A large pool-equipment company wants to add a cordless robot that floats on a private pool and skims off leaves, insects and pollen. Its customers do this by hand with a net every morning. The company buys the finished robot from us and reopens the price every autumn. It also runs its own repair shop, so the battery and the propulsion must come out with hand tools and without breaking a part.

The robot works on its own or under the buyer's radio remote. It must notice walls, slide along tiled edges without scuffing them, and not strand itself on entry steps. It stays in sun and in chlorinated or salt water all season. The owner empties the catch from above, without tools.

We mould, thermoform, machine, bend sheet, weld plastics and assemble. Regular suppliers cover castings, extrusions, rubber, foam, springs, textiles, motors, batteries, cable sets and circuit boards.

| Need | Target or limit |
|---|---|
| Volume | 20,000 a year |
| Price, delivered | 170 euros in year one, then 3% less each year |
| Buyer's carton, inside | 560 x 500 x 290 mm |
| Mass, ready to swim | 6 kg at most |
| Catch | 0.5 kg of wet leaves; holds back anything over 0.2 mm |
| Skimming speed | 3 to 10 m/min |
| Running time | 7 h on a charge |
| Supply on board | 7.3 V nominal, 35 W at most |
| Sealing | IP68 for everything electric |
| Steps | must not ride on to a step 100 mm under water |
| Buyer's charger | 12 V, 2 A, plug 5.5 x 2.1 mm |
| Chlorine tablet carried | 76 mm across, 26 mm thick |

**Design reasoning**

**What the pool and the carton ask**

The carton limits the beam to 500 mm, and everything shares that width: buoyancy, intake and propulsion. Three cases size the rest.

- Afloat: 5.2 kg estimated, plus 0.5 kg of catch and a tablet of about 0.2 kg, is 5.9 kg to carry.
- Wall bump at 10 m/min (0.17 m/s): 0.5 x 5.9 x 0.17² = 0.085 J. Stopped over 2 mm with rising force, that is about 85 N; the water in the hulls and the bay adds to it, by how much has to be worked out.
- Energy: a 2S3P lithium-ion pack gives 7.3 V x 7.8 Ah = 57 Wh. Over 7 h that allows 8.1 W on average.

**Choices made by width, watts and price**

| Question | Taken | Rejected, and why |
|---|---|---|
| How debris gets in | Paddle roller at the surface | Weir and pump: 205 mm x 20 mm x 0.2 m/s is 0.8 L/s. Against 0.1 m of head, at 20% efficiency, that takes 4 W, half the budget |
| How it moves | Two propellers under the stern | Side paddle wheels: two of 50 mm with 5 mm gaps take 110 mm, half of the 219 mm bay |
| How it floats | Hulls that flood, filled by foam floats | Sealed hulls: a welded seam round each hull and a leak test on every boat, which the price cannot carry |
| How the roller is driven | Fixed motor, gears that mesh as the basket drops in | Motor on the basket: a wet connector that the owner parts every day |

The result is a twin hull with an open tunnel. A bay in the middle holds the basket, the electronics sit behind it, and the thrusters hang below them. Water leaves the bay through six floor windows and eleven 8 mm slots.

**Floating while flooded**

Each hull holds a foam float of about 2.9 L. Fully under water the pair displaces 5.8 L; with the plastic's own volume that is more than the loaded 5.9 kg. I expect the empty waterline near 92 mm above the floor, to be tested. The floats sit on pegs and are trapped by the hull sides.

**The roller and its lift-out basket**

The roller is 90 mm across with its axis at 108 mm. With four vanes, the worst position puts two of them at 45 degrees, with tips at 108 - 32 = 76 mm. With the water at 92 mm a vane therefore always dips about 16 mm and shuts the surface behind the catch.

An 18-tooth pinion drives a 30-tooth gear, so 170 rpm becomes 102 rpm and the tips run at 0.48 m/s. One fully wetted vane needs 0.5 x 1000 x 1.2 x 0.2 x 10.7² x 0.045⁴ / 4 = 0.014 N m. I allow 0.04 N m for several vanes and leaves; the drive is rated at 0.14 N m at the roller.

Two fins on the basket drop into vee guides with 0.15 mm of play each side, and its feet stand on rails; together they set the 36 mm gear centres. The pinion lies 25 degrees ahead of plumb, more than the 20 degree pressure angle, so the teeth pull the basket down.

Slots of 0.2 mm cannot be moulded reliably, so 180 micron woven mesh is welded over large windows. A hinged baffle across the foot of the mouth holds back what has sunk. Its plate is closed, for even a 3.5 mm hole would let by what the mesh holds. Its foam strip, 176 x 12 x 5 mm, lifts it shut with about 10 g.

**Thrust without a shaft seal**

I take the wetted front as 0.04 m² with a drag coefficient of 1: 0.5 x 1000 x 0.04 x 0.17² = 0.6 N. The propellers are 58 mm with 45 mm pitch and a 22 mm hub. At 1,000 rpm with a third slip the water leaves at 0.5 m/s, so each gives 1000 x 0.00226 x 0.5² = 0.57 N at rest, and 1000 x 0.00226 x 0.5 x (0.5 - 0.17) = 0.37 N at 10 m/min.

At rest and 50% efficiency that takes 0.57 x 45 / (2π x 0.5) = 8 mN m, against 20 rated. At 2,000 rpm it is four times as much, 33 mN m, which is inside the 50 peak and only for turning and backing off.

The rear guard's bars take about 0.6 of the jet's dynamic pressure: 0.6 x 0.5 x 1000 x 0.5² x 0.00226 = 0.17 N from each propeller at 1,000 rpm. That leaves 2 x (0.37 - 0.17) = 0.40 N at 10 m/min, which is too little. At 1,200 rpm the water leaves at 0.6 m/s and 2 x (0.58 - 0.24) = 0.68 N is left, for 8 x 1.2² = 12 mN m.

The motors are potted, with a wet magnet rotor in water-lubricated bushes, so no rotating seal can wear. Unequal thrust at 205 mm spacing steers. A split grommet closes the hollow pylon round each lead; otherwise the propeller could draw air from the hull.

**Walls, tiles and steps**

Four closed-face ultrasonic transducers look ahead, well above the water. If the boat still touches at 45 degrees, a 66 mm guide wheel leads the shoulder by about 40 mm and rolls along the tiles. Soft strips protect the flanks. Head-on the hard bow would touch first, so a soft strip 118 mm wide stands 5 mm ahead of it; from about 10 degrees off, a wheel leads instead. The strip's ends lie over 60 degrees off the transducers' axes.

Four posts click into two heights, 26.5 mm apart. Lowered, their feet lie 20 mm under the floor, or 112 mm under the water. Raised, they leave the keels lowest, at 92 mm, and the boat rides on to the step.

**One dry box**

Pack and board share one gasketed box that is leak-tested before it goes in. Eleven leads end in M8 plugs on its cover. The power slider carries a magnet that works a potted reed switch, so the switch needs no seal through a wall. The forward leads run over the floats beside the bay, and no lead crosses a moving joint.

The main bought parts are the motors, pack, transducers, connectors, charging socket, shaft seal, bushes, pins and A4 screws.

**Materials and tools at 20,000 a year**

At this volume moulds pay back. Colour is in the plastic, so no moulding is painted.

| Pieces | Material | Process and what it asks |
|---|---|---|
| Chassis, deck, sides, rear panel, horns, ducts, guards, forks, wheels, latch, slider | ASA, for sun | Injection moulded; walls mostly 2.2 to 2.8 mm, draft, side cores for cross holes |
| Lid, visor, window | PC | Injection moulded |
| Box, cover, battery clamp | ABS V0, beside cells | Injection moulded |
| Roller, handle, motor can and cap, slider guide, latch keeper | ABS | Injection moulded |
| Propellers | PA6-GF30 | Injection moulded; parting follows the blades |
| Gears, roller axle, wheel pins, post rods | Acetal | Injection moulded |
| Basket, tablet cage and cap, baffle | PP, for chlorine | Injection moulded |
| Meshes | Woven PP | Die-cut, welded |
| Strips, tyres | TPE | Injection moulded; barbs strip off the core |
| Gasket, sleeves, socket cap | Silicone | Compression moulded |
| Floats; pads and baffle float | Foam | Expanded in a mould; die-cut |
| Latch spring | Stainless 304 | Coiled |
| Main and light boards | FR4 | Reflow soldered |

**Building it and opening it again**

Floats and roller drive go on the chassis first. The sides follow, each dropping behind a lip on the keel, then the thrusters, stern panel, visor, tested box, basket and deck. The posts go in last.

For repair, four screws reached from the tunnel free the deck, and the stern light's lead has a loop that lets it lift 200 mm. With the plugs out, ten cover screws and four board screws then lead to the pack, which peels off its pad. For a thruster, the box comes out first, because its flange covers one pylon screw on each side; then three screws and the lead's split grommet free the unit.

**Check against the brief**

| Target | Verdict |
|---|---|
| 20,000 a year | Not shown: moulding suits it, but cycle times and the hand time for 64 screws a boat have to be worked out |
| 170 euros, falling 3% | Not costed, and must be before release; served by flooding hulls, unpainted mouldings and one sealed box |
| Carton | Met: about 523 x 466 x 238 mm, with the bow strip; 258 high with posts down |
| 6 kg | Met on the 5.2 kg estimate, 5.4 kg with a tablet; to be weighed |
| 0.5 kg catch, 0.2 mm | Missed for fine debris: the mesh is 0.18 mm, but gaps of 2 mm and more beside and under the basket and slits at the baffle's foot and ends let some by; soft lips must close them, without keeping the basket off its rails or the baffle from floating shut; loaded trim to be tested, and whether 0.5 kg finds room in the 1.7 L under water behind the roller |
| 3 to 10 m/min | To be tested; 0.68 N of thrust at 10 m/min and 1,200 rpm, behind the rear guard's bars, against 0.6 N |
| 7 h | To be tested; 5 to 8 W expected, nearer 8 at 10 m/min and 1,200 rpm; 8.1 W allowed, with nothing spare for an ageing pack, so a larger one or a lower draw must be worked out |
| 7.3 V, 35 W | 7.3 V met; the drives are rated 2 x 15 + 3 = 33 W, which leaves 2 W for board and lights; a roller jam at full thrust would draw over 40 W, so the board's program must cut the thrusters back and hold the total to 35 W, which isn't in the model yet |
| IP68 | To be tested, to a depth and time to be asked of the buyer; the roller motor's shaft seal runs under water, and its life has to be shown |
| Step at 100 mm | Missed with the posts up: it draws 92 mm and rides on, so the upper height must go (258 mm still fits the carton); with the posts down the feet reach 112 mm, to be tested |
| Charger | Met: matching sealed socket, charging control on the board; 2 A at 8.4 V is 17 W of the adapter's 24 W |
| Tablet | Met: cage 80 mm across and 30 mm deep inside |
| Repair | Met, in the order above |
| Emptying without tools | Met: latch, lid and basket work by hand |
| Walls, without scuffing | To be tested; wheels guard the shoulders, and strips the flanks and the bow; whether the bow strip gives the 2 mm of the wall bump has to be measured |
| Radio remote; a season of sun, chlorine and salt | Remote: open; the board has no receiver or aerial yet, and the buyer has to name the band. Season: to be tested; the 304 latch spring and the pinion's 301 clip would pit and must be 316, and the handle, which the sun reaches, ASA; chlorine attacks acetal and PA6, so their life must be proved or the resin changed |

The model does not have the soft lips yet: their section and stiffness have to be worked out, and tried against the basket's weight and the baffle's 10 g of lift. Nor does it have posts with only the lower height: on land the boat would always stand on them, and a seat that carries it there, in place of the posts' buttons, has to be worked out.

Trade-offs, with what stays open:

- With 0.5 kg as dead weight the bow sinks, and water may reach the roller's journals at 108 mm. They are plastic and tolerate it; if the roller skims badly that deep, the floats need more volume forward.
- The guard's screw posts and the bosses under them stand inside the duct, less than 2 mm from the propeller's tips. Elsewhere the tip gap is over 6 mm, which costs thrust.
- A finger could pass between three bare spokes and reach the blades, so the rear guard also has three rings and three ribs. Its gaps are 5.1 mm at most, against 5.6 mm for the thinnest child's probe. From the front the blades lie 85 mm behind the bars, beyond an 80 mm finger. Finger probes have still to confirm both ends, and the robot must be out of the water while people bathe. The rings cost thrust and running time, and bits that slip through the front guard may catch on them; all this has to be measured.
- A stalled roller loads the pinion's flat close to the strength of acetal. A cut-out after 0.2 s would not lower that peak, so the driver needs a lower current limit, still to be set.
- Eleven sealed connectors make repair easy, but they are the first item to attack in the price talks.

design.py (build123d, millimetres) builds the pieces and their assembly, and ends with product, the parts list, where each made piece names the folder of its shop programs. Its other words: bodies: what moves as one, the first standing still; joins: how the copies of a body hold; joints: a tree, each at 0 in the pose drawn; stops: copies that meet at the end of a range; couples: gears, screws, belts and cables; springs: their two ends; cables: drawn only; order: each copy with the way it comes from, and how far; show: about six seconds of the product at work; limbs: a latch, tab or flap that bends as part of its piece; yearly: how many are made in a year; spec: the ratings, loads, sizes and flows of such a product; drives: what moves each axis; tools: tool points with their payload; balances: it walks, flies, swims or balances. Part 1 of 3:

FILE: design.py
"""Cordless twin-hull pool skimmer. x to starboard, y forward, z up; it stands on its keels and ducts."""
import math
from functools import cache

from build123d import *


SIDES = (1, -1)  # starboard, port
X, Y, Z = Vector(1, 0, 0), Vector(0, 1, 0), Vector(0, 0, 1)
WALL, CHASSIS_WALL, THIN_WALL = 2.5, 2.8, 2.2
SEAM, TUCK = 0.2, 1.4  # half the gap between two panels; how far a panel's inner face stops short of it
DRAFT, RIB_DRAFT = 1.0, 0.6
BOSS, PILOT, CLEAR = 6.5, 2.3, 3.3  # for 2.9 mm thread-forming screws
BIG_BOSS, BIG_PILOT, BIG_CLEAR = 7.0, 2.8, 4.0  # for 3.5 mm screws
PIN, PIN_L, PIN_TIGHT, PIN_LOOSE = 3.0, 12, 2.92, 3.3  # hinge pins of handle and baffle; their grooves bite into the tight hole
HANDLE_PIN_IN, BAFFLE_PIN_IN = 8.6, 9.3  # the depths of their tight holes
LID_PIN, LID_PIN_L, LID_PIN_TIGHT, LID_PIN_LOOSE = 2.5, 16, 2.48, 2.7  # held in the deck's cheeks; the polycarbonate lid turns on them unstrained

# The skin: control points (x, y) of its waterlines, from the middle of the stern round to the middle of the bow.
WATERLINES = {
    10: [(0, -206), (60, -206), (160, -205), (186, -203), (198, -193), (209, -167), (208, -132), (208, -41), (202, 42), (188, 122), (180, 155), (174, 172), (169, 180), (165, 185), (160, 188), (150, 193), (57, 201), (0, 201)],
    20: [(0, -228), (60, -228), (164, -228), (184, -229), (204, -219), (217, -182), (215, -132), (214, -41), (207, 42), (195, 127), (185, 166), (177, 187), (172, 194), (165, 199), (158, 203), (147, 207), (58, 215), (0, 215)],
    36: [(0, -239), (60, -239), (165, -239), (180, -239), (210, -228), (222, -193), (224, -131), (225, -41), (218, 42), (207, 130), (195, 178), (183, 202), (172, 214), (163, 220), (152, 223), (140, 227), (59, 235), (0, 235)],
    56: [(0, -242), (60, -242), (163, -243), (177, -243), (213, -231), (224, -195), (229, -130), (231, -41), (225, 42), (217, 132), (201, 181), (188, 207), (172, 220), (159, 228), (145, 231), (133, 235), (60, 241), (0, 243)],
    80: [(0, -244), (61, -244), (157, -243), (175, -242), (205, -228), (220, -195), (225, -130), (227, -41), (223, 43), (212, 132), (198, 181), (181, 209), (164, 224), (151, 235), (138, 238), (124, 243), (62, 250), (0, 251)],
    100: [(0, -246), (64, -244), (138, -242), (159, -241), (187, -225), (206, -193), (209, -130), (210, -41), (206, 43), (195, 132), (180, 180), (166, 209), (154, 226), (145, 238), (135, 244), (119, 248), (63, 254), (0, 258)],
    120: [(0, -246), (66, -244), (125, -242), (148, -242), (176, -223), (186, -188), (190, -131), (190, -41), (187, 42), (178, 131), (167, 179), (154, 208), (145, 227), (138, 241), (131, 247), (112, 252), (64, 260), (0, 263)],
    140: [(0, -245), (64, -244), (133, -240), (156, -230), (172, -219), (186, -181), (190, -132), (190, -40), (186, 42), (178, 131), (170, 180), (163, 213), (157, 231), (142, 240), (127, 248), (111, 255), (65, 263), (0, 266)],
    158: [(0, -243), (64, -242), (135, -239), (158, -228), (173, -216), (186, -178), (190, -133), (190, -40), (185, 42), (179, 132), (176, 180), (173, 216), (169, 236), (147, 239), (124, 249), (109, 257), (65, 265), (0, 267)],
    176: [(0, -240), (65, -240), (130, -237), (154, -229), (173, -214), (185, -175), (188, -133), (188, -40), (183, 42), (177, 132), (167, 181), (161, 215), (155, 232), (138, 239), (124, 246), (107, 253), (65, 261), (0, 264)],
}
DECK_SEAM = [(0, -236, 195), (66, -236, 195), (122, -232, 195), (147, -225, 194.5), (168, -207, 193.5), (177, -168, 192), (180, -132, 191), (181, -40, 190), (179, 43, 190),
             (173, 132, 189), (159, 182, 187.5), (147, 210, 186.5), (139, 225, 186), (130, 234, 185.5), (122, 241, 185.5), (104, 249, 185.5), (65, 256, 185.5), (0, 260, 185.5)]
STERN_SEAM, BOW_SEAM, BOW = 3, 14, 17  # columns of the skin at which the sides end, and the middle of the bow
STERN_LINE, TOP_LINE = 5.5, 10  # rows at which the rear panel begins and the deck begins

# Deck: sections from the seam to the lid, stern to bow: (% of the way, rise, % of the way, rise, drop below the lid's edge).
DECK_SECTIONS = [(5, 6, 26, 26, 3), (6, 5, 27, 25, 3), (4, 9, 29, 23, 5), (8, 9, 35, 19, 6), (8, 6, 36, 16, 6), (5, 6, 30, 22, 5), (5, 10, 27, 28, 3)]
HUMP_SECTION, HUMP_TOP, HUMP_FOOT = (5, 16, 3, 39, -5), 34, 76  # and its half widths
DOME_Y, DOME_Z, DOME_RX, DOME_RY = -66, 238, 1265, 1760
LID_OUTLINE = [(0, -117), (58, -115), (102, -107), (123, -96), (136, -80), (145, -58), (149, -32), (150.5, 10), (149.5, 62), (147.5, 108), (142.5, 140), (136.5, 157), (129, 168), (119, 175), (108, 180), (88, 184), (50, 188), (0, 190)]
LID_T, LID_SLOT = 3.0, (102, 36, 145)  # slot: length, width, y
LEDGE_Z, LEDGE_DRAINS = 204, [(122, -76), (102, 165)]
UPSTAND_X, UPSTAND_Y, UPSTAND_Z = 100, -100.5, 225  # the wall behind the basket, on each side of the hinge
HINGE_Y, HINGE_Z, HINGE_X, LID_OPENS, NOTCH_Z = -115.5, 230, 42, 105, 227
ARM_T, ARM_L, HINGE_W, STOP_Y, STOP_Z = 4.4, 160, 15, 12, (-21.8, -18.7)  # the lid's arms, and the face that stops their tails, from the pin
LATCH_W, LATCH_Y0, LATCH_Y1, LATCH_FLOOR, LATCH_TRAVEL = 59, 190.5, 221, 209.3, 6
LATCH_STEM_X, LATCH_STEM_Y, KEEPER_Z = 14, 204, 204.7
SPRING_D, SPRING_WIRE, SPRING_Y, SPRING_L = 4.0, 0.4, 201.5, 16
WINDOW_W, WINDOW_H, WINDOW_Z = 96, 19, 212.5
VISOR_OUTLINE = [(0, 195.5), (55, 195.5), (98, 194), (118, 190), (127, 181), (128, 166), (124, 153), (110, 148), (60, 148), (0, 148)]
EYE_X, EYE_Y, EYE_Z = 96, 256.5, 164  # transducer faces in the visor
HORN_X, HORN_Y, HORN_Z, HORN_D = 146.5, 216, 158, 29  # and in the shoulders
EYE_D, EYE_L, SLEEVE_D = 14, 9, 18
BOW_STRIP_W, BOW_STRIP_H, BOW_STRIP_T, BOW_STRIP_ROW = 122, 12.5, 5, 7.8  # it leads the visor by its thickness, at the row where the skin stands out farthest
LIGHT_W, LIGHT_H, LIGHT_LEAD, LIGHT_WELL = 60, 10, 11, 6  # light boards, and the depth of the wells that they are potted in
BOW_LIGHT, STERN_LIGHT = (0, 256, 170), (0, -225, WINDOW_Z)

# Rear panel
BAND_OUTLINE = [(0, 190.5), (60, 190.5), (115, 189), (142, 184), (151, 168), (151, 146), (142, 127), (118, 123), (85, 123), (66, 126), (54, 134), (42, 138), (20, 138), (0, 138)]
BAND_Y, PAD_X, PAD_Z, PAD_W, PAD_H, PAD_T = -248.5, 112, 156.5, 54, 42, 3
LABEL_W, LABEL_H, LABEL_Z = 73, 29, 163.5
SLOT_W, SLOT_H, SLOT_Z, SLIDER_TRAVEL, SLIDER_Y = 55, 14, 124, 14, -241.5
GUIDE_X, GUIDE_Y = 56, -233.5
KNOB_X = -SLIDER_TRAVEL / 2
PAD_AT, PAD_Y, REED_X, REED_D, REED_L = 28, -237.1, 17, 5, 20  # on the guide: the friction pad, and the reed, whose end the magnet reaches
SOCKET_X, SOCKET_Z, SOCKET_Y, CAP_D, TETHER = 64, 147, -247, 16, 9
SOCKET_THREAD, SOCKET_FLANGE, SOCKET_L = 12, 14.4, 17  # sealed DC jack 5.5 x 2.1

# Sides, rub strips and guide wheels
STRIP_Z, STRIP_H = 50, 9
STRIP_OUT = [(225.5, -201), (231.5, -160), (234, -100), (233, -40), (228.5, 30), (224, 80), (219.5, 122), (210.5, 163)]
STRIP_PEGS = (-185, -125, -65, -12, 60, 142)
SCOOP_Z, SCOOP_H, SCOOP_END = 53, 33, 121
SCOOP_FLOOR = [(231, -25), (225.5, 10), (219, 45), (211, 78), (203, 105), (197, 128)]
WHEEL_X, WHEEL_Y, WHEEL_Z, WHEEL_D, TYRE_H, AXLE_D, PRONG_D = 196, 210, 50, 66, 8.5, 9.6, 7.6
POCKET_X, POCKET_H, FORK_H, FORK_SCREW = 158, 32, 30, 8.3  # the fork's screws lie over and under the tyre
TAB_Z, SIDE_TABS, STERN_TAB = 183, [(170.5, -110), (171.5, -30), (169, 50), (163, 130)], (106, -222.5)  # slotted tabs that take the deck's tongues
TONGUE_W, TONGUE_T = 9, 1.6

# Chassis: cross-sections of the underside from stern to bow. Each starts on the skin at (column, row), and runs over keel and tunnel wall to the ceiling.
AFT_Z, FORE_Z, KEEL_Z = 103, 130, -0.5  # ceiling of the tunnel; the keel's control points
TUNNEL = [
    ((2.97, 5.47), [(149, -238, 110), (142, -238.5, 110), (136.5, -239, 110), (130, -239.5, 110), (124, -240.5, 110), (116, -241.5, 110), (102, -242.5, 110), (56, -244.5, 110)]),
    ((2.97, 4.7), [(159, -237.5, 93), (154.5, -237, 95.5), (149, -236.5, 98.5), (143, -236.5, 102), (136, -236.5, 104), (127, -237, AFT_Z), (110, -238, AFT_Z), (58, -240.5, AFT_Z)]),
    ((2.97, 3.3), [(173, -239, 63), (166.5, -237.5, 67), (159, -235.5, 73), (151, -233.5, 83), (144, -232, 94.5), (134, -230.5, AFT_Z), (116, -229, AFT_Z), (58, -229, AFT_Z)]),
    ((2.97, 1.5), [(176, -233, 27), (169, -231, 31), (163, -225, 44), (156, -221, 65), (149, -219, 89), (139, -218, AFT_Z), (118, -217, AFT_Z), (58, -217, AFT_Z)]),
    ((2.93, -0.3), [(177, -205, 2), (166, -208, 4), (160, -208, 23), (156, -207, 56), (151, -205, 88), (142, -204, AFT_Z), (118, -204, AFT_Z), (58, -204, AFT_Z)]),
    ((4.7, -0.03), [(192, -178, KEEL_Z), (164, -180, KEEL_Z), (157, -181, 16), (154, -182, 55), (150, -182, 88), (143, -182, AFT_Z), (118, -182, AFT_Z), (58, -182, AFT_Z)]),
    ((6.1, -0.03), [(194, -125, KEEL_Z), (158, -125, KEEL_Z), (151, -125, 15), (149, -125, 55), (147, -125, 88), (141, -125, AFT_Z), (116, -125, AFT_Z), (58, -125, AFT_Z)]),
    ((6.7, -0.03), [(194, -70, KEEL_Z), (150, -70, KEEL_Z), (143, -70, 15), (141.5, -70, 55), (140, -70, 90), (135, -70, AFT_Z), (114, -70, AFT_Z), (58, -70, AFT_Z)]),
    ((7.6, -0.03), [(190, 10, KEEL_Z), (149, 10, KEEL_Z), (142, 10, 15), (140.5, 10, 60), (139, 10, 108), (133, 10, FORE_Z), (112, 10, FORE_Z), (58, 10, FORE_Z)]),
    ((8.8, -0.03), [(178, 105, KEEL_Z), (149, 105, KEEL_Z), (142, 105, 15), (140.5, 105, 60), (139, 105, 108), (133, 105, FORE_Z), (112, 105, FORE_Z), (56, 105, FORE_Z)]),
    ((10.1, -0.03), [(168, 156, KEEL_Z), (148, 158, KEEL_Z), (142, 158, 15), (140.5, 158, 60), (139, 158, 108), (133, 158, FORE_Z), (110, 158, FORE_Z), (55, 158, FORE_Z)]),
    ((15.0, -0.5), [(150, 186, 2), (145, 191, 6), (141, 196, 26), (139.5, 200, 62), (137.5, 203, 106), (131, 205, FORE_Z), (108, 205, FORE_Z), (55, 205, FORE_Z)]),
    ((14.03, 1.8), [(147, 217, 31), (142, 217, 36), (138.5, 218, 50), (136.5, 220, 76), (133.5, 222, 108), (126, 225, FORE_Z), (104, 228, FORE_Z), (55, 230, FORE_Z)]),
    ((14.03, 4.2), [(133, 240, 84), (130.5, 238, 89), (128.5, 237.5, 98.5), (125.5, 237, 108), (120.5, 238, 120), (113, 240.5, FORE_Z), (96, 245, 132), (55, 250, 132)]),
    ((14.03, 6.4), [(124.5, 246, 128.5), (122.5, 248, 131.5), (118.5, 249.5, 133), (114.5, 251, 135.5), (109, 251.5, 136.5), (101.5, 254, 137), (88, 258, 138), (55, 263.5, 138)]),
    ((14.03, 8.3), [(120.5, 250, 163), (117, 252, 163), (113, 254, 163), (108.5, 255.5, 163), (103, 257, 163), (96, 258.5, 163), (85, 261, 163), (55, 265, 163)]),
]
RUNNER = [(216, -151), (215, -100), (214, -45), (211, 5), (206, 50), (199, 98), (190.5, 144)]  # outer edge of the keel runners
RUNNER_Z0, RUNNER_Z1 = 7.5, 16
CHIN_W, CHIN_Y, CHIN_Z, CHIN_SAG = 122, 265.6, 143.8, 1.6  # the rib under the visor
POSTS = [(124, 207, 1), (152, -227, -1)]  # x, y, and the way their holes face
POST_D, POST_BORE, POST_Z, POST_HOLE, POST_HOLE_Z, POST_TRAVEL, ROD_D, ROD_L = 18, 13.4, 10.5, 9, 56.5, 26.5, 13, 88
BUTTON_Z, TONGUE_Y, TONGUE_ROOT, BUTTON_TURN = POST_HOLE_Z - POST_Z, 4, 14, 5  # in the rod of a post
TRAY_X, TRAY_Y0, TRAY_Z, TRAY_R = 109.5, -95.5, 24, 23  # the bay that the basket stands in, inside
WELL_X, WELL_Y0, WELL_Y1, WELL_Z, WELL_TOP = 124, -55, 150, 57, 160  # its wide upper part
MOUTH_Z, SILL_Y, SKIDS = 126, 128, (-70, 0, 70)
DRAIN_Y, DRAIN_D = 20, 8
FIN_Y, FIN_Z, FIN_T, FIN_PLAY, FIN_GUIDE_X, FIN_GUIDE_Z = 66, 62, 1.5, 0.15, 111.5, 92  # the basket's fins drop into two guides, which set the gears' distance
GRILLE_PITCH, GRILLE_SLOT, GRILLE_SLOTS = 15, 8, 11
SIDE_SCREWS = [(144.8, 168, 27), (161.5, -205, 27)]  # the seats of their heads, in the tunnel walls
SIDE_LUGS = [(138, 188, 172), (148, -165, 163)]
STERN_LUG, STERN_DOWEL_Z, DOWEL_D = (118, -220, 172), 144, 6  # its screw is high enough for a driver to pass over the bay
VISOR_LUG = (60, 236, 172)
LUG_T = 3.0
TOWERS, TOWER_SEAT = [(80, 171), (30, -113)], 186  # they carry the deck, whose screws go up through them from the tunnel
FLOAT_PEGS, FLOAT_PEG_Z = [(182, -120), (172, 40)], 45
FLOAT_OUTLINE = [(174, 156), (-207, 156), (-229, 76), (-229, 37), (-194, 37), (-194, 18), (-176, 11), (135, 11), (166, 44), (167, 88), (200, 96), (200, 130)]  # y, z
FLOAT_STATIONS, FLOAT_GAP = (-240, -200, -150, -80, 0, 100, 220), 0.8
FLOAT_IN = {  # its inner flank: x at each station, by height
    5: (182, 172, 165.5, 158, 154.5, 153, 153),
    14: (180, 167, 159.5, 151.7, 148.7, 148.2, 148.2),
    50: (176, 160.5, 155.4, 147.5, 145, 144.7, 145),
    100: (161, 155, 152.8, 143.8, 142.2, 142.2, 145),
    165: (158, 154.5, 152.3, 140, 138.5, 139, 145),
}

# Thrusters
DUCT_X, DUCT_Z, DUCT_R, DUCT_Y, DUCT_L, DUCT_WIDEST = 102.5, 42, 42, -215, 85, 63
GUARD_PCD, GUARD_L, GUARD_BOSS, LINER_L, NOSE_L, PROP_D, PROP_PITCH, PROP_HUB = 67, 12, 9, 26, 17, 58, 45, 22
MOTOR_D, MOTOR_L, MOTOR_Y, MOTOR_SCREW, MOTOR_LEAD, SHAFT_D, SHAFT_FLAT = 28, 35, 55, 8, 8.2, 4, 1.5
PYLON_TAIL, PYLON_HALF, PYLON_Z, PYLON_RIM = 7, 18, 102.4, 2.5  # its half widths, its top, and the depth of its socket under the ceiling
PYLON_SCREWS, PYLON_LEAD = [(0, 20), (12, 58), (-12, 58)], 71  # from the duct's rear end
GUARD_SCREWS, SPOKES, WAIST, DUCT_MOUTH = (90, 210, 330), (30, 150, 270), 37, 38.5
GUARD_RINGS = (10.8, 17.7, 24.6)  # their middle radii; the gaps are 5.1 mm at most, too close for a child's finger
BLADE_Y, BLADE_T, HUB_L, SHAFT_END = 9, 1.8, 18, 5
BLADE_WIDTH = (30, 39, 43, 40, 24)  # degrees to each side, from root to tip

# Basket, baffle and roller
BASKET_X, BASKET_Y0, BASKET_Y1, BASKET_Z0, BASKET_Z1, BASKET_R = 107.2, -92, 145, 27, 212, 20
MESH_T, MESH_R, JAMB_X = 0.3, 6, 102.5
SIDE_WINDOWS, REAR_WINDOWS, WINDOW_ROWS = (-51, -22, 7, 46), (-66, -33, 0, 33, 66), (68, 133)
MESHES = {"floor": (201, 182), "side": (132, 133), "rear": (168, 133)}  # 180 micron woven PP
FLOOR_MESH_Y, FLOOR_HOLE, FOOT_X, FOOT_H = 6.5, (31, 92, 4), 102, 2  # two drain holes ahead of the windows; the feet keep the mesh off the ground
SPRUE_HOLE = 5  # in the middle of the floor, so that the mesh lies flat
BAFFLE_X = BASKET_X - THIN_WALL - 0.5
BAFFLE_Y, BAFFLE_Z, BAFFLE_H = 138.8, 33.5, 27
BAFFLE_FLOAT, BAFFLE_FLOAT_Z = (176, 12, 2, 5), 17.5  # width, height, corner, thickness; it gives 10 g of lift
HANDLE_Y, HANDLE_Z, HANDLE_X, GRIP_Y0, GRIP_Y1 = 22, 205, 107.3, 93, 133
REST_Y, REST_Z, HANDLE_FOLDS = 72, 197, 173.2  # where the handle lies
ROLLER_Y, ROLLER_Z, ROLLER_D, ROLLER_HALF, VANE_HALF = 98, 108, 90, 103.5, 100  # a vane always dips 15 mm or more, and shuts the surface behind the catch
MODULE, GEAR_TEETH, PINION_TEETH, GEAR_FACE, GEAR_X, PINION_HUB = 1.5, 30, 18, 7, 110, 9.5
PINION_AHEAD = 25  # degrees; more than the pressure angle, so the teeth draw the basket down on its rails
CENTRES = MODULE * (GEAR_TEETH + PINION_TEETH) / 2
PINION_Y, PINION_Z = ROLLER_Y + CENTRES * math.sin(math.radians(PINION_AHEAD)), ROLLER_Z - CENTRES * math.cos(math.radians(PINION_AHEAD))
CAN_X, CAN_EAR, CAN_L, CAN_FLOOR, CAN_FLANGE = 126.8, 21, 64, 3.5, 3
GEARMOTOR_D, GEARMOTOR_L, GEARMOTOR_HOLES, CAP_TOP, CAP_LEAD = 25, 50, 17, 59.3, -5
HOLDER_Y, HOLDER_Z, HOLDER_H, TABLET_D = -42, 43, 32, 76
CLIP_Z, CLIP_W, CLIP_L, BARB = 37, 12, 8, 0.6  # the top of the basket's socket for the holder, and the slot in it
MESH_PITCH = 33.3
STUB_D, STUB_TIP, STUB_FLAT, STUB_END = 7.85, 7.2, 2.7, 94.3  # journals of the roller

# Sealed box
BOX_Y, BOX_Z, BOX_W, BOX_L, BOX_TOP, FLANGE_W, FLANGE_L = -176, 114, 160, 74, 170, 190, 104
BOX_FEET = [(s * 45, y) for s in SIDES for y in (-26, 26)]
COVER_SCREWS = [(s * 90.5, y) for s in SIDES for y in (-24, 24)] + [(x, s * 47.5) for s in SIDES for x in (-62, 0, 62)]
GASKET_W, GASKET_L, GASKET_R, GASKET_CORD = 168.6, 82.6, 12, 2.6
BOARD_W, BOARD_L, BOARD_Z, BOARD_T = 156, 70, 144, 1.6
BOARD_SCREWS = [(s * 72, y) for s in SIDES for y in (-29, 29)]
BEND = 9  # the tightest turn of a lead
HEADERS = (-62, -31, 0, 31, 62)  # the board's plugs
PORT_PITCH, PORT_ROW, PORT_THREAD, PORT_FACE, PORT_TAIL = 25, 17, 10, 8, 9  # sealed M8 sockets in two rows on the cover
PORT_ROWS = (("port thruster", "port horn", "port eye", "starboard eye", "starboard horn", "starboard thruster"), ("roller", "reed", "stern light", "charger", "vent", "bow light"))
PORTS = {name: ((k - 2.5) * PORT_PITCH, s * PORT_ROW) for s, row in zip(SIDES, PORT_ROWS) for k, name in enumerate(row)}
VENT_AT = PORTS.pop("vent")
HEADER_PORTS = (["port thruster"], ["roller", "port horn", "port eye"], ["stern light", "reed", "charger"], ["bow light", "starboard eye", "starboard horn"], ["starboard thruster"])
LEAD_D, THRUSTER_LEAD_D, PLUG_D, PLUG_L, PLUG_HOLE = 2.8, 3.5, 10, 25, 10.6  # each lead ends in an overmoulded M8 plug
GROMMET_D, GROMMET_GROOVE = 11, 3.5  # it shuts the pylon round the thruster's lead, so that the propeller draws no air from the hull
GROMMET_FLANGE, GROMMET_FLANGE_T, GROMMET_BEAD, GROMMET_BEAD_L = 14, 1.5, 12, 2.5
NOTCH_X, NOTCH_W, NOTCH_L = 46, 12, 7  # the pack's lead comes up here
CELL_D, CELL_L, CELLS = 18.6, 66, 6
BATTERY_PAD, PAD_SQUEEZE = (108, 60, 4, 2), 0.6  # width, length, corner, thickness
PACK_Z = BOX_Z + WALL + BATTERY_PAD[3] - PAD_SQUEEZE
CLAMP_Z, CLAMP_T = PACK_Z + CELL_D + BATTERY_PAD[3] - PAD_SQUEEZE, 3  # the plate between cells and board


# ---- curves and surfaces

def blend(points, t):
    """The point at t on the uniform cubic B-spline that these points control; t counts points."""
    k = min(max(math.floor(t), 0), len(points) - 2)
    f, b, c = t - k, points[k], points[k + 1]
    a = points[k - 1] if k else [2 * p - q for p, q in zip(b, c)]
    d = points[k + 2] if k + 2 < len(points) else [2 * q - p for p, q in zip(b, c)]
    w = ((1 - f) ** 3, 3 * f**3 - 6 * f * f + 4, -3 * f**3 + 3 * f * f + 3 * f + 1, f**3)
    return tuple((w[0] * p + w[1] * q + w[2] * r + w[3] * s) / 6 for p, q, r, s in zip(a, b, c, d))


def flip(p):
    return (-p[0], *p[1:])


def ring(half, t):
    """The same on a closed curve that is symmetric about x = 0, of which one half is given."""
    last = len(half) - 1
    if not 0 <= t <= last:
        return flip(ring(half, -t if t < 0 else 2 * last - t))
    return blend([flip(half[1]), *half, flip(half[-2])], t + 1)


def steps(a, b, n):
    return [a + (b - a) * k / n for k in range(n + 1)]


def outline(half, grow=0.0, per=4):
    """Points all round a symmetric outline, moved outward by grow."""
    last, points = len(half) - 1, []
    way = 1 if half[0][1] < half[-1][1] else -1
    for t in steps(-last, last, 2 * last * per)[:-1]:
        (x0, y0), (x, y), (x1, y1) = (ring(half, t + e) for e in (-0.01, 0, 0.01))
        k = way * grow / math.hypot(x1 - x0, y1 - y0)
        points.append((x + k * (y1 - y0), y - k * (x1 - x0)))
    return points


def spline(points, closed=False):
    return Edge.make_spline(points, periodic=closed, parameters=list(range(len(points) + closed)))


@cache
def skin_column(u):
    return [(*ring(line, u), z) for z, line in WATERLINES.items()] + [ring(DECK_SEAM, u)]


def skin(u, v):
    """The outside of the hull: u runs from stern to bow, v from the keel up to the deck."""
    return blend(skin_column(u), v)


def dome(x, y):
    return DOME_Z - x * x / (2 * DOME_RX) - (y - DOME_Y) ** 2 / (2 * DOME_RY)


@cache
def deck_column(u):
    if u < 0:
        return [flip(p) for p in deck_column(-u)]
    seam, (x, y) = skin(u, TOP_LINE), ring(LID_OUTLINE, u)
    aft = (LATCH_Y0 - y) / (LATCH_Y0 - HINGE_Y)  # the opening is wider at the hinge, where the lid's edge swings down
    x, y = x * 1.008, y + 1.2 - 3 * aft
    edge = (x, y, dome(x, y) - 2 - 5.5 * aft * aft)
    t = min(max((HUMP_FOOT - seam[0]) / (HUMP_FOOT - HUMP_TOP), 0), 1) * (seam[1] < 0)
    hump = t * t * (3 - 2 * t) * (1.04 - (seam[0] / 200) ** 2)
    plain = blend([DECK_SECTIONS[1], *DECK_SECTIONS, DECK_SECTIONS[-2]], 1 + u / BOW * (len(DECK_SECTIONS) - 1))
    a1, h1, a2, h2, drop = (p + hump * (q - p) for p, q in zip(plain, HUMP_SECTION))
    inner = [(seam[0] + a / 100 * (x - seam[0]), seam[1] + a / 100 * (y - seam[1]), z) for a, z in ((a1, seam[2] + h1), (a2, seam[2] + h2), (70, edge[2] - drop))]
    return [seam, *inner, edge]


def deck(s, t):
    """The top of the deck: s runs from stern (0) to bow (1), closer round the hump; t from the seam (0) to the lid (1)."""
    return blend(deck_column(BOW * (0.3 * s + 0.7 * s * abs(s))), 4 * t * (0.7 + 0.3 * t))


@cache
def tunnel_column(a):
    return [blend([skin(*start), *row, (0, *row[-1][1:]), flip(row[-1])], a) for start, row in TUNNEL]


def tunnel(b, a):
    """The underside: b runs from stern to bow, a from the starboard seam (0) over the middle (9) to the port seam (18)."""
    if a > 9:
        return flip(tunnel(b, 18 - a))
    seam = skin(*blend([start for start, _ in TUNNEL], b))
    pull = max(1 - a / 3, 0) ** 3
    return tuple(p + pull * (s - e) for p, s, e in zip(blend(tunnel_column(a), b), seam, blend(tunnel_column(0), b)))


def net(surface, us, vs, depth=0.0, trim=(0, 0, 0, 0), sign=1, upright=False):
    """Rows of points at depth under a surface; trim keeps them in from its four borders. If an upright wall hangs from the last border, its trim is that wall's thickness."""
    def rates(u, v, e=1e-3):
        return [(Vector(surface(u + p, v + q)) - Vector(surface(u - p, v - q))) / (2 * e) for p, q in ((e, 0), (0, e))]

    def last_trim(u):
        du, dv = rates(u, vs[-1])
        slope = max(math.asin(du.cross(dv).cross(du).normalized().Z), 0)
        return (trim[3] + depth * math.sin(slope)) / math.cos(slope)

    rows, last = [], [last_trim(u) if upright else trim[3] for u in us]
    for j, v in enumerate(vs):
        rows.append([])
        for i, u in enumerate(us):
            du, dv = rates(u, v)
            s, t = i / (len(us) - 1), j / (len(vs) - 1)
            normal = du.cross(dv).normalized()
            shift = dv.cross(normal).normalized() * (trim[0] * (1 - s) ** 6 - trim[1] * s**6) + normal.cross(du).normalized() * (trim[2] * (1 - t) ** 6 - last[i] * t**6)
            rows[-1].append(Vector(surface(u, v)) + shift - normal * depth * sign)
    return rows


def sheet(rows):
    return Shell.make_loft([Wire([spline(row)]) for row in rows]).face()


def border(face, a, b):
    """The edge of a face that runs between two of its corners."""
    return min(face.edges(), key=lambda e: min((e @ 0 - p).length + (e @ 1 - q).length for p, q in ((a, b), (b, a))))


def solid(faces):
    body = Solid(Shell(faces))
    return body if body.volume > 0 else Solid(Shell(faces).wrapped.Reversed())


def panel(outer, inner):
    """The wall between two nets."""
    faces = [sheet(outer), sheet(inner)]
    for (i, j), (k, m) in (((0, 0), (0, -1)), ((-1, 0), (-1, -1)), ((0, 0), (-1, 0)), ((0, -1), (-1, -1))):
        faces.append(Face.make_surface_from_curves(*(border(f, rows[i][j], rows[k][m]) for f, rows in zip(faces, (outer, inner)))))
    return solid(faces)


def skin_x(y, z):
    """How far the side stands out at that place."""
    u, v = 7.0, 3.0
    for _ in range(60):
        p = skin(u, v)
        u, v = u + (y - p[1]) / 110, v + (z - p[2]) / 28
    return skin(u, v)[0]


# ---- plain features

def lean(length, draft=DRAFT):
    return length * math.tan(math.radians(draft))


def block(x0, x1, y0, y1, z0, z1):
    return Solid.make_box(abs(x1 - x0), abs(y1 - y0), abs(z1 - z0), Plane((min(x0, x1), min(y0, y1), min(z0, z1))))


def bore(at, d, length, way=Z):
    return Solid.make_cylinder(d / 2, length, Plane(at, z_dir=way))


def cone(at, d, length, way=Z, draft=RIB_DRAFT):
    """d across at the start, and widening along its way by the draft."""
    return Solid.make_cone(d / 2, d / 2 + lean(length, draft), length, Plane(at, z_dir=way))


def pilot(at, way, depth=10.0, d=PILOT):
    """The hole for a thread-forming screw, with its lead-in."""
    return cone(at, d + 0.1, depth, way, -RIB_DRAFT).fuse(Solid.make_cone(d / 2 + 0.4, d / 2, 0.4, Plane(at, z_dir=way)))


def plane(at, way):
    """Across the way, with its x along x, or along y if the way is x."""
    return Plane(at, x_dir=Y if abs(Vector(way).X) > 0.9 else X, z_dir=way)


def rounded(where, w, h, r):
    wire = Wire.make_rect(w, h)
    return where * (wire.fillet_2d(min(r, w / 2 - 0.05, h / 2 - 0.05), wire.vertices()) if r > 0 else wire)


def taper(at, w, h, r, length, way=Z, draft=RIB_DRAFT):
    """A rounded bar, w by h at the start, that widens along its way by the draft."""
    g, start = lean(length, draft), plane(at, way)
    return Solid.make_loft([rounded(start, w, h, r), rounded(start.offset(length), w + 2 * g, h + 2 * g, max(r + g, 0.2) if r else 0)], ruled=True)


def prism(points, where, length):
    """A smooth closed outline, drawn out from a plane."""
    return Solid.extrude(Face(Wire([spline([where.from_local_coords(p) for p in points], True)])), where.z_dir * length)


def drafted(half, grow, y, ends):
    """An outline (x, z) that holds at y, drawn out between two ends and widening toward the second."""
    return Solid.make_loft([Wire([spline([(x, end, z) for x, z in outline(half, grow + s * lean(abs(end - y), 1.5))], True)]) for s, end in zip((-1, 1), ends)], ruled=True)


def cushion(half, profile, x=0.0):
    """A raised field on the stern: its outline (x, z) lofted through the profile (grow, y)."""
    levels = [blend(profile, t) for t in steps(0, len(profile) - 1, 3 * (len(profile) - 1))]
    return Solid.make_loft([Wire([spline([(x + a, y, b) for a, b in outline(half, grow)], True)]) for grow, y in levels])


def squircle(w, h, z):
    """Half of a full, round-cornered outline about the height z."""
    return [(w * a, z + h * b) for a, b in ((0, 0.51), (0.26, 0.5), (0.47, 0.44), (0.505, 0.18), (0.505, -0.18), (0.47, -0.44), (0.26, -0.5), (0, -0.51))]


def both(*shapes):
    """Starboard features together with their port twins."""
    return [*shapes, *(s.mirror(Plane.YZ) for s in shapes)]


def clipped(shapes, room):
    return [s for shape in shapes for s in (shape & room).solids()]


def tab(x, y, way, length):
    """A shelf under the deck's seam that runs out that way into its panel."""
    return taper(Vector(x, y, TAB_Z) - way * (TONGUE_W / 2 + 3), 16, 1.6, 0.5, length, way, 0.52)


def tab_slot(x, y, way):
    """Close on the tongue across the seam, and loose along it."""
    size = (TONGUE_W + 0.4, TONGUE_T + 3)
    return taper((x, y, TAB_Z - 2), *(size if way.X else size[::-1]), 0, 70, Z, 0.52)


def visor_opening(grow=0.25):
    return drafted(VISOR_OUTLINE, grow, 250, (228, 280))


# ---- chassis

def tunnel_net(depth=0.0, trim=0.0):
    return net(tunnel, steps(0, len(TUNNEL) - 1, 60), steps(0, 18, 36), depth, (trim,) * 4, sign=-1)


def tray(grow, z0, z1, y1, draft=DRAFT, foot=0.0):
    """The narrow part of the bay, grown from its inner face."""
    g = grow + lean(z0 - TRAY_Z)
    with BuildPart() as part:
        with BuildSketch(Plane.XY.offset(z0)) as plan:
            Polygon((-TRAY_X - g, TRAY_Y0 - g), (TRAY_X + g, TRAY_Y0 - g), (TRAY_X + g, y1), (-TRAY_X - g, y1), align=None)
            fillet(plan.vertices().group_by(Axis.Y)[0], TRAY_R + g)
        extrude(amount=z1 - z0, taper=-draft)
        if foot:
            fillet(part.edges().group_by(Axis.Z)[0].sort_by(Axis.Y)[:-1], foot)
    return part.part


def well(grow, z0, z1, draft=DRAFT):
    """The wide part of the bay, grown from its inner face."""
    g = grow + lean(z0 - WELL_Z)
    return taper((0, (WELL_Y0 + WELL_Y1) / 2, z0), 2 * (WELL_X + g), WELL_Y1 - WELL_Y0 + 2 * g, 6 + g, z1 - z0, Z, draft)


def runner():
    """The lip of the keel that takes the side's lower edge, and the rebate behind it."""
    lips, rebates = [], []
    for t in steps(0, 1, 12):
        x, y = blend(RUNNER, t * (len(RUNNER) - 1))
        foot, top, inward = skin_x(y, 10), skin_x(y, RUNNER_Z1), 1 - 2 * t
        x = max(x, top + 3)
        corners = [(foot - 4.5, RUNNER_Z0), (x - 1.8, RUNNER_Z0 + 0.1), (x - 0.2, RUNNER_Z0 + 2), (x, RUNNER_Z1), (top + 0.7, RUNNER_Z1), (foot + 0.7, 9.6), (foot - 4.5, 9.5)]
        lips.append(Wire.make_polygon([(a, y + inward * 0.25 * (RUNNER_Z1 - z), z) for a, z in corners]))
        rebates.append(Wire.make_polygon([(foot + a, y - inward * z / 10, z) for a, z in ((1.1, 9.2), (-1.2, 9.2), (-1.8, 13), (1.6, 13))]))
    return Solid.make_loft(lips), Solid.make_loft(rebates)


def chin():
    def level(z, grow):
        half, back = CHIN_W / 2 + grow, CHIN_Y - 4.2
        front, rear = (Edge.make_three_point_arc((-x, y - CHIN_SAG, z), (0, y, z), (x, y - CHIN_SAG, z)) for x, y in ((half, CHIN_Y + grow), (half + 3, back)))
        return Wire([front, Edge.make_line(front @ 1, rear @ 1), rear, Edge.make_line(rear @ 0, front @ 0)])

    return Solid.make_loft([level(CHIN_Z, -0.4), level(CHIN_Z + 5, 0.1)], ruled=True)


def lug(at, way, width, foot):
    """An upright plate with a gusset at each side; a screw's head bears on it at that place, and the screw runs that way."""
    at, way = Vector(at), Vector(way)
    top, across = at + Z * 6, Z.cross(way)
    size = lambda along, wide: (along, wide) if way.X else (wide, along)
    return [taper(top + way * (LUG_T / 2), *size(LUG_T - 0.12, width), 0, top.Z - foot, -Z, 0.52),
            *(taper(top - Z - way * 3 + across * (s * (width / 2 - 1.6)), *size(9, 1.4), 0, top.Z - foot - 1, -Z, 0.55) for s in SIDES)]


def fin_guide():
    """A plate on the step of the bay, with a slot that opens to a vee."""
    half = lambda z: FIN_T / 2 + FIN_PLAY + lean(z - FIN_Z, 0.52)
    slot = [(half(FIN_Z - 2), FIN_Z - 2), (half(FIN_GUIDE_Z - 9), FIN_GUIDE_Z - 9), (7, FIN_GUIDE_Z + 1)]
    with BuildPart() as part:
        add(taper((FIN_GUIDE_X + 1.5, FIN_Y, FIN_GUIDE_Z), 2.2, 19, 0, FIN_GUIDE_Z - WELL_Z + 1, -Z))
        with BuildSketch(Plane.YZ.offset(FIN_GUIDE_X)):
            Polygon(*[(FIN_Y + a, z) for a, z in slot], *[(FIN_Y - a, z) for a, z in slot[::-1]], align=None)
        extrude(amount=6, both=True, mode=Mode.SUBTRACT)
    return part.part


def pylon_seat(inset, z0, z1):
    return Pos(DUCT_X, DUCT_Y) * Solid.extrude(Face(pylon(z0, inset)), Z * (z1 - z0))


@cache
def chassis_blank():
    """The chassis as the two halves of its mould form it."""
    middle = sheet(tunnel_net(CHASSIS_WALL / 2, -0.5))
    above, below = Solid.extrude(middle, Z * 230), Solid.extrude(middle, Z * -150)
    t, rim, (lip, rebate) = CHASSIS_WALL, LEDGE_Z - WALL, runner()
    with BuildPart() as part:
        add(panel(tunnel_net(), tunnel_net(t, TUCK)))
        add([chin(), *both(lip)])
        add([visor_opening(), *both(rebate)], mode=Mode.SUBTRACT)
        # the bay: its walls widen up to the ceiling, and narrow again above it
        lower = tray(t, TRAY_Z - t, 145, WELL_Y1 - 4, foot=9 + t).fuse(well(t, WELL_Z - t, 145))
        upper = tray(t + 1.4, 90, WELL_TOP, WELL_Y1 - 4, -0.55).fuse(well(t + 1.4, 90, WELL_TOP, -0.55))
        add(clipped([lower], below))
        add(clipped([upper], above))
        add([tray(0, TRAY_Z, 220, WELL_Y1 - 1.5, foot=9), well(0, WELL_Z, 220)], mode=Mode.SUBTRACT)
        add(taper((0, WELL_Y1 + 4, MOUTH_Z), 2 * TRAY_X + 4, 10, 0, 80, -Z), mode=Mode.SUBTRACT)
        add(taper((0, SILL_Y + 20, TRAY_Z + 12), 2 * TRAY_X + 9, 40, 0, 20, -Z, DRAFT), mode=Mode.SUBTRACT)
        with BuildSketch(Plane.XY.offset(TRAY_Z - t)):  # drain windows
            with Locations(*[(s * x, y) for s in SIDES for x in (35,) for y in (-45, 20, 85)]):
                RectangleRounded(48, 52, 6)
        extrude(amount=t, mode=Mode.SUBTRACT)
        add([taper((x, (SILL_Y - 82) / 2, TRAY_Z - t + 0.5), 4, SILL_Y + 81, 1.9, 6.5, -Z, -3) for x in SKIDS])
        # rails under the basket's feet, guides of its fins, and columns for the screws of the roller's motor
        add(both(taper((FOOT_X, 30, TRAY_Z - 1), 3.4, 180, 0.9, BASKET_Z0 - FOOT_H - TRAY_Z + 1, Z, -1), fin_guide()))
        add([taper((-WELL_X + 2.2, PINION_Y + s * CAN_EAR, PINION_Z + 3.2), 6.2, 6, 0, PINION_Z + 4 - WELL_Z, -Z) for s in SIDES])
        add([taper((-WELL_X + 1.4, PINION_Y + s * CAN_EAR, PINION_Z - 3.2), 3.6, 2.4, 0, PINION_Z - WELL_Z + 2, -Z) for s in SIDES], mode=Mode.SUBTRACT)
        # sockets of the pylons
        add(both(pylon_seat(-2, PYLON_Z - PYLON_RIM, AFT_Z + 1)))
        add(both(pylon_seat(-0.2, PYLON_Z - PYLON_RIM - 1, PYLON_Z)), mode=Mode.SUBTRACT)
        # sleeves of the posts
        add(clipped(both(*(cone((x, y, POST_Z), POST_D, 130, Z, 0.52) for x, y, _ in POSTS)), below))
        add(both(*(cone((x, y, POST_Z - 1), POST_BORE, 135, Z, 0.52) for x, y, _ in POSTS)), mode=Mode.SUBTRACT)
        # lugs, towers and pegs inside
        inside = [s for at in SIDE_LUGS for s in lug(at, X, 20, at[2] - 103)] + lug(STERN_LUG, -Y, 20, 95) + lug(VISOR_LUG, Y, 20, 125)
        inside += [taper((x + t + 0.8 - 2.5, y, z + 8), 4.84, 15, 0, z + 8, -Z, 0.52) for x, y, z in SIDE_SCREWS]
        inside += [cone((x, y, rim - 13), 12, 95, -Z) for x, y in TOWERS] + [cone((x, y, FLOAT_PEG_Z), 11, FLOAT_PEG_Z, -Z) for x, y in FLOAT_PEGS]
        add(both(*clipped(inside, above)))
        add(both(*(cone((x, y, rim), BOSS, 14, -Z) for x, y in TOWERS)))
        add(both(*(cone((x, y, TOWER_SEAT), 7.4, 95, -Z) for x, y in TOWERS), *(cone((x, y, FLOAT_PEG_Z - 2), 7, FLOAT_PEG_Z, -Z) for x, y in FLOAT_PEGS)), mode=Mode.SUBTRACT)
        add(both(*(cone((x, y, TOWER_SEAT - 1), CLEAR, 18) for x, y in TOWERS)), mode=Mode.SUBTRACT)
        add(both(*(taper((x - 4, y, z + 5.5), 8, 11, 1.5, 40, -Z, 0.52) for x, y, z in SIDE_SCREWS)), mode=Mode.SUBTRACT)  # seats of the side screws
        holes = [(DUCT_X + x, DUCT_Y + y, BIG_CLEAR) for x, y in PYLON_SCREWS] + [(DUCT_X, DUCT_Y + PYLON_LEAD, PLUG_HOLE)] + [(x, BOX_Y + y, CLEAR) for x, y in BOX_FEET if x > 0]
        add(both(*(bore((x, y, AFT_Z - 2), d, 8) for x, y, d in holes), *(cone((170, y, -2), 8, 9, Z, -DRAFT) for y in (-150, -40, 100))), mode=Mode.SUBTRACT)
    return part.part


def chassis_slides():
    """What the side cores cut from the chassis, by the way that they draw."""
    sides = [bore((x - 2, y, z), BIG_CLEAR, 120, X) for x, y, z in SIDE_SCREWS + SIDE_LUGS]
    can = [taper((-CAN_X, PINION_Y, PINION_Z), 2 * CAN_EAR + 11, 34, 16, 130, -X), bore((-WELL_X + 2, PINION_Y, PINION_Z), 16, 8, -X),
           *(pilot((-CAN_X, PINION_Y + s * CAN_EAR, PINION_Z), X, 9) for s in SIDES)]
    posts = {way: both(*(cone((x, y + way * 3, POST_HOLE_Z - k * POST_TRAVEL), POST_HOLE - 0.1, 90, Y * way) for x, y, w in POSTS if w == way for k in (0, 1))) for way in SIDES}
    grille = [taper(((k - GRILLE_SLOTS // 2) * GRILLE_PITCH, TRAY_Y0 + 10, 57), GRILLE_SLOT, 78, 0, 185, -Y, 0.52) for k in range(GRILLE_SLOTS)]
    stern = both(bore(Vector(STERN_LUG) + Y * 2, CLEAR, 70, -Y), bore((STERN_LUG[0], STERN_LUG[1] + 2, STERN_DOWEL_Z), DOWEL_D + 0.2, 70, -Y))
    bow = both(bore(Vector(VISOR_LUG) - Y * 2, CLEAR, 70, Y))
    return {"+X": sides, "-X": [s.mirror(Plane.YZ) for s in sides] + can, "+Y": posts[1] + bow, "-Y": posts[-1] + grille + stern}


def cored(blank, slides):
    with BuildPart() as part:
        add(blank)
        for cores in slides.values():
            add(cores, mode=Mode.SUBTRACT)
    return part.part


def make_chassis():
    return cored(chassis_blank(), {**chassis_slides(), "drill": [bore((0, DRAIN_Y, 0), DRAIN_D, TRAY_Z + 1)]})


# ---- sides

def side_net(depth=0.0, trim=SEAM):
    return net(skin, steps(STERN_SEAM, BOW_SEAM, 55), steps(0, TOP_LINE, 30), depth, (trim,) * 4)


def along_side(line, x1, z0, z1):
    """All that lies between a curve in plan and the plane at x1."""
    curve = spline([(x, y, z0) for x, y in line])
    a, b = curve @ 0, curve @ 1
    return Solid.extrude(Face(Wire([curve, *Wire.make_polygon([b, (x1, b.Y, z0), (x1, a.Y, z0), a], close=False).edges()])), Z * (z1 - z0))


def scoop(grow=0.0):
    floor = [(x - grow, y) for x, y in (blend(SCOOP_FLOOR, t) for t in steps(0, len(SCOOP_FLOOR) - 1, 10))]
    return taper((190, (SCOOP_END - 22) / 2, SCOOP_Z), SCOOP_END + 18 + 2 * grow, SCOOP_H - 4 + 2 * grow, 9 + grow, 50, X, 4) & along_side(floor, 250, 20, 90)


def scoop_x(y):
    floor = [blend(SCOOP_FLOOR, t) for t in steps(0, len(SCOOP_FLOOR) - 1, 200)]
    return min(floor, key=lambda p: abs(p[1] - y))[0]


def peg_seat(y):
    """Where a peg of the rub strip enters the side."""
    return min(skin_x(y, STRIP_Z), scoop_x(y)) if 0 < y < SCOOP_END else skin_x(y, STRIP_Z)


def wheel_pocket(grow=0.0):
    rows = [(POCKET_X, 17), (167, 27), (181, 34.5), (200, 37), (225, 38)]
    return Solid.make_loft([rounded(plane((x - grow * (x == POCKET_X), WHEEL_Y, WHEEL_Z), X), 2 * (half + grow * (1.4 if x < 170 else 1.1)), POCKET_H + 2 * (grow + lean(x - POCKET_X)), 7 + grow) for x, half in rows], ruled=True)


@cache
def side_blank():
    """The starboard side as the two halves of its mould form it."""
    inside = Solid.extrude(sheet(side_net(WALL / 2, 0.6)), X * -110)
    screws = [(x + CHASSIS_WALL + 0.8, y, z) for x, y, z in SIDE_SCREWS] + [(x + LUG_T, y, z) for x, y, z in SIDE_LUGS]
    fork = [(POCKET_X, WHEEL_Y, WHEEL_Z + s * FORK_SCREW) for s in SIDES]
    with BuildPart() as part:
        add(panel(side_net(), side_net(WALL, TUCK)))
        add([visor_opening(), taper((188, -210, 6), 50, 13.6, 0, 8, -X, 35)], mode=Mode.SUBTRACT)  # the corner at the keel is clipped
        add(clipped([scoop(WALL), wheel_pocket(WALL)], inside))
        add(clipped([cone(at, BIG_BOSS, 70, X, 0.52) for at in screws] + [tab(x, y, X, 30) for x, y in SIDE_TABS], inside))
        add([cone(Vector(at) - X * 10, BOSS, 8.5, X) for at in fork])
        add([scoop(), wheel_pocket()], mode=Mode.SUBTRACT)
        add([pilot(at, X, min(skin_x(*at[1:]) - at[0] - 5, 33), BIG_PILOT) for at in screws] + [pilot(at, -X, 11) for at in fork], mode=Mode.SUBTRACT)
        add([bore((190, y, STRIP_Z), 4, 50, X) for y in STRIP_PEGS], mode=Mode.SUBTRACT)
    return part.part

def side_slides():
    return {"+Y": [cone((HORN_X, HORN_Y + 8, HORN_Z), HORN_D + 0.1, 70, Y)], "+Z": [tab_slot(x, y, X) for x, y in SIDE_TABS]}


def make_starboard_side():
    return cored(side_blank(), side_slides())


def make_port_side():
    with BuildPart() as part:
        add(make_starboard_side().mirror(Plane.YZ))
    return part.part


# ---- deck, lid and latch

def deck_shell():
    """The deck's wall from the seam up to the lid, down the lid's recess, and across its floor."""
    faces, floors = [], []
    for depth, trim, z in ((0, (0, 0, SEAM, 0), LEDGE_Z), (WALL, (0, 0, TUCK, WALL), LEDGE_Z - WALL)):
        rows = net(deck, steps(0, 1, 90), steps(0, 1, 28), depth, trim, upright=True)
        for row in rows:
            row[0], row[-1] = (Vector(0, p.Y, p.Z) for p in (row[0], row[-1]))
        foot = spline([(p.X * 0.992, (p.Y - 60) * 0.992 + 60, z) for p in rows[-1]])
        faces += [sheet(rows), Face.make_surface_from_curves(spline(rows[-1]), foot)]
        floors.append((spline(rows[0]), Face(Wire(both(foot)))))
    return solid([*both(*faces, Face.make_surface_from_curves(floors[0][0], floors[1][0])), floors[0][1], floors[1][1]])


def about_pin():
    """The plane that the hinge's profiles are drawn on, with its origin on the pin."""
    return Plane((HINGE_X, HINGE_Y, HINGE_Z), x_dir=Y, z_dir=X)


def hinge_block():
    """Round about the pin, and widening down to the ledge; the slot leaves two cheeks and the stop between them. Their eyes show under the lid's edge."""
    r, foot = LID_PIN + 0.6, LEDGE_Z - 1 - HINGE_Z
    with BuildPart() as part:
        with BuildSketch(about_pin()):
            with BuildLine():
                Polyline((-r, 0.1), (-r - 0.1, -2.5), (-1, foot), (STOP_Y + 4, foot), (STOP_Y + 3.8, STOP_Z[1] + 2), (0.8 * r, 0.6 * r))
                ThreePointArc((0.8 * r, 0.6 * r), (0, r), (-r, 0.1))
            make_face()
        extrude(amount=HINGE_W, both=True)
        add(taper((HINGE_X, HINGE_Y, HINGE_Z + 4), HINGE_W - 0.1, 60, 0, 40, -Z, 0.52), mode=Mode.INTERSECT)
    return part.part


def hinge_slot():
    floor = LEDGE_Z - HINGE_Z
    with BuildPart() as part:
        with BuildSketch(about_pin()):
            Polygon((-8.5, floor), (STOP_Y - 0.05, floor), (STOP_Y + 0.05, STOP_Z[1]), (25, STOP_Z[1]), (25, 8), (-9, 8), align=None)
        extrude(amount=ARM_T, both=True)
        add(taper((HINGE_X, HINGE_Y, LEDGE_Z - 1), ARM_T + 0.45, 60, 0, 40, Z, 0.52), mode=Mode.INTERSECT)
    return part.part


def tongue(x, y, way):
    """A rib with a pointed end that drops into a tab, and the web that ties it to the deck's wall."""
    half, tip = TONGUE_W / 2, TAB_Z - 6
    with BuildPart() as part:
        with BuildSketch(Plane((x, y, 0), x_dir=way, z_dir=way.cross(Z))):
            Polygon((2.5 - half, tip), (half - 2.5, tip), (half, TAB_Z - 2), (half + 0.15, TAB_Z + 13), (half + 12, TAB_Z + 15), (half + 11, 235), (-half - 0.5, 235), (-half, TAB_Z - 2), align=None)
        extrude(amount=4, both=True)
        add(taper((x, y, tip), *((50, TONGUE_T) if way.X else (TONGUE_T, 50)), 0, 60, Z, 0.52), mode=Mode.INTERSECT)
    return part.part


@cache
def deck_blank():
    """The deck as the two halves of its mould form it."""
    under, collar = LEDGE_Z - WALL, WELL_TOP + 0.3
    inside = Solid.extrude(sheet(net(lambda s, t: deck(1 - abs(s), t) if s < 0 else flip(deck(1 - s, t)), steps(-0.06, 0.06, 12), steps(0.1, 1, 14), WALL / 2)), Z * -30)
    with BuildPart() as part:
        add(deck_shell())
        add(visor_opening(), mode=Mode.SUBTRACT)
        add([tray(WALL, collar, under + 1, WELL_Y1 - 4), well(WALL, collar, under + 1)])
        add([tray(0, WELL_TOP, LEDGE_Z + 1, WELL_Y1 - 9), well(0, WELL_TOP, LEDGE_Z + 1)], mode=Mode.SUBTRACT)
        # the latch's recess, with the slots of its stems and the window of its spring
        add(clipped([taper((0, LATCH_Y0 + 21, KEEPER_Z + 0.1), LATCH_W + 5, 42, 0, 14, Z, DRAFT)], inside))
        add(taper((0, 215, LATCH_FLOOR), LATCH_W + 0.8, 60, 0, 14, Z, DRAFT), mode=Mode.SUBTRACT)
        slots = [taper((s * LATCH_STEM_X, LATCH_STEM_Y + LATCH_TRAVEL / 2, under - 1), BOSS + 0.4, BOSS + LATCH_TRAVEL + 0.1, 3.3, 10) for s in SIDES]
        add([*slots, taper((0, SPRING_Y + (SPRING_L - 3) / 2, under - 1), SPRING_D + 0.6, SPRING_L + 2.9, 0, 10)], mode=Mode.SUBTRACT)
        # the notch that the lid's edge swings into, and the hinge's blocks
        add(taper((0, HINGE_Y - 7.2, NOTCH_Z - WALL), 2 * HINGE_X - 7.5, 7.6, 0, WALL + 1.8))
        add(taper((0, HINGE_Y - 3, NOTCH_Z), 2 * HINGE_X, 11, 0, 8), mode=Mode.SUBTRACT)
        add(both(hinge_block()))
        add(both(hinge_slot()), mode=Mode.SUBTRACT)
        add(both(*(cone((x, y, under + 12), BOSS, 10.5, -Z) for x, y in TOWERS)))
        add(both(taper((TOWERS[1][0], TOWERS[1][1] - BOSS / 2, under + 12), 5, 3, 0, 10, -Z)))  # webs that tie the rear bosses to the recess's wall
        add(both(*(pilot((x, y, under), Z, 10.3) for x, y in TOWERS)), mode=Mode.SUBTRACT)
        add(both(taper(((UPSTAND_X + HINGE_X + HINGE_W / 2) / 2, UPSTAND_Y, UPSTAND_Z), UPSTAND_X - HINGE_X - HINGE_W / 2 - 3, 1.5, 0.7, UPSTAND_Z - under - 1, -Z)))
        # cups that find the towers' tops, and tongues that hold the sides and the rear panel in line
        r = BOSS / 2 + 0.2
        add(both(*(Pos(x, y, under) * lathe([(r, 0.5), (r + 0.05, -1.8), (r + 0.8, -3), (r + 1.5, -3), (r + 1.6, 0.5)]) for x, y in TOWERS)))
        roof = Solid.extrude(sheet(net(deck, steps(0.15, 0.8, 50), steps(0.02, 0.97, 20), WALL / 2)), Z * -70)
        add(both(*clipped([tongue(x, y, X) for x, y in SIDE_TABS] + [tongue(*STERN_TAB, -Y)], roof)))
    return part.part


def window_prism(grow):
    half = [(WINDOW_W * a, WINDOW_Z + WINDOW_H * b) for a, b in ((0, 0.52), (0.2, 0.5), (0.4, 0.47), (0.49, 0.36), (0.505, 0), (0.49, -0.36), (0.4, -0.47), (0.2, -0.5), (0, -0.5))]
    return drafted(half, grow, -230, (-200, -290))


def deck_slides():
    pin = bore((HINGE_X - HINGE_W / 2 - 1, HINGE_Y, HINGE_Z), LID_PIN_TIGHT, 180, X)
    return {"-Y": [window_prism(0.05)], "+X": [pin], "-X": [pin.mirror(Plane.YZ)]}


def make_deck():
    return cored(deck_blank(), {**deck_slides(), "drill": both(*(bore((x, y, LEDGE_Z - 4), DRAIN_D, 6) for x, y in LEDGE_DRAINS))})


def under_dome(depth):
    """All that lies more than depth under the lid's dome."""
    (x0, x1), (y0, y1) = (-170, 170), (-140, 210)
    sag = lambda i, j: (x1 - x0) ** 2 / (8 * DOME_RX) * (i == 1) + (y1 - y0) ** 2 / (8 * DOME_RY) * (j == 1)
    poles = [[(x, y, dome(x, y) + sag(i, j) - depth) for j, y in enumerate(steps(y0, y1, 2))] for i, x in enumerate(steps(x0, x1, 2))]
    return Solid.extrude(Face.make_bezier_surface(poles), Z * -60)


def hinge_arm():
    """A rib that runs out into the lid. Its tail lies under the hump, and swings down against the stop."""
    turn = math.radians(LID_OPENS)
    shut = lambda y, z: (y * math.cos(turn) + z * math.sin(turn), z * math.cos(turn) - y * math.sin(turn))
    tail = [shut(STOP_Y, STOP_Z[0]), shut(STOP_Y, STOP_Z[1] + 0.5), shut(19.3, -9.5), shut(19.3, 0)]
    plan = lambda z, less: Wire.make_polygon([(HINGE_X + s * (t / 2 - less), HINGE_Y + y, z) for s, y, t in ((-1, -30, ARM_T + 0.1), (1, -30, ARM_T + 0.1), (1, ARM_L + 5, 2), (-1, ARM_L + 5, 2))])
    with BuildPart() as part:
        with BuildSketch(about_pin()):
            Polygon((-0.3, 4.6), (-2.6, 2.4), (-7.8, -3.3), (-24.6, -2.4), *tail, (25, -15), (ARM_L, 1.4), (ARM_L, 2.4), (60, 5.4), align=None)
        extrude(amount=ARM_T, both=True)
        add(Solid.make_loft([plan(HINGE_Z + 8, 0), plan(HINGE_Z - 22, lean(30, 0.55))], ruled=True), mode=Mode.INTERSECT)
    return part.part


def lid_lip():
    """What the latch holds down, by 3 mm; its underside is a ramp that pushes the latch aside as the lid shuts."""
    y, z = LATCH_Y0, LATCH_FLOOR + 3
    with BuildPart() as part:
        with BuildSketch(Plane.YZ):
            Polygon((y - 2.8, z - 2.6), (y - 0.6, z - 2.6), (y + 3, z + 2), (y + 2.9, z + 2.8), (y - 0.6, z + 2.8), (y - 0.8, z + 5.1), (y - 3, z + 5.1), align=None)
        extrude(amount=22, both=True)
        add(taper((0, y, z - 3), 40, 20, 0, 10, Z, 3), mode=Mode.INTERSECT)
    return part.part
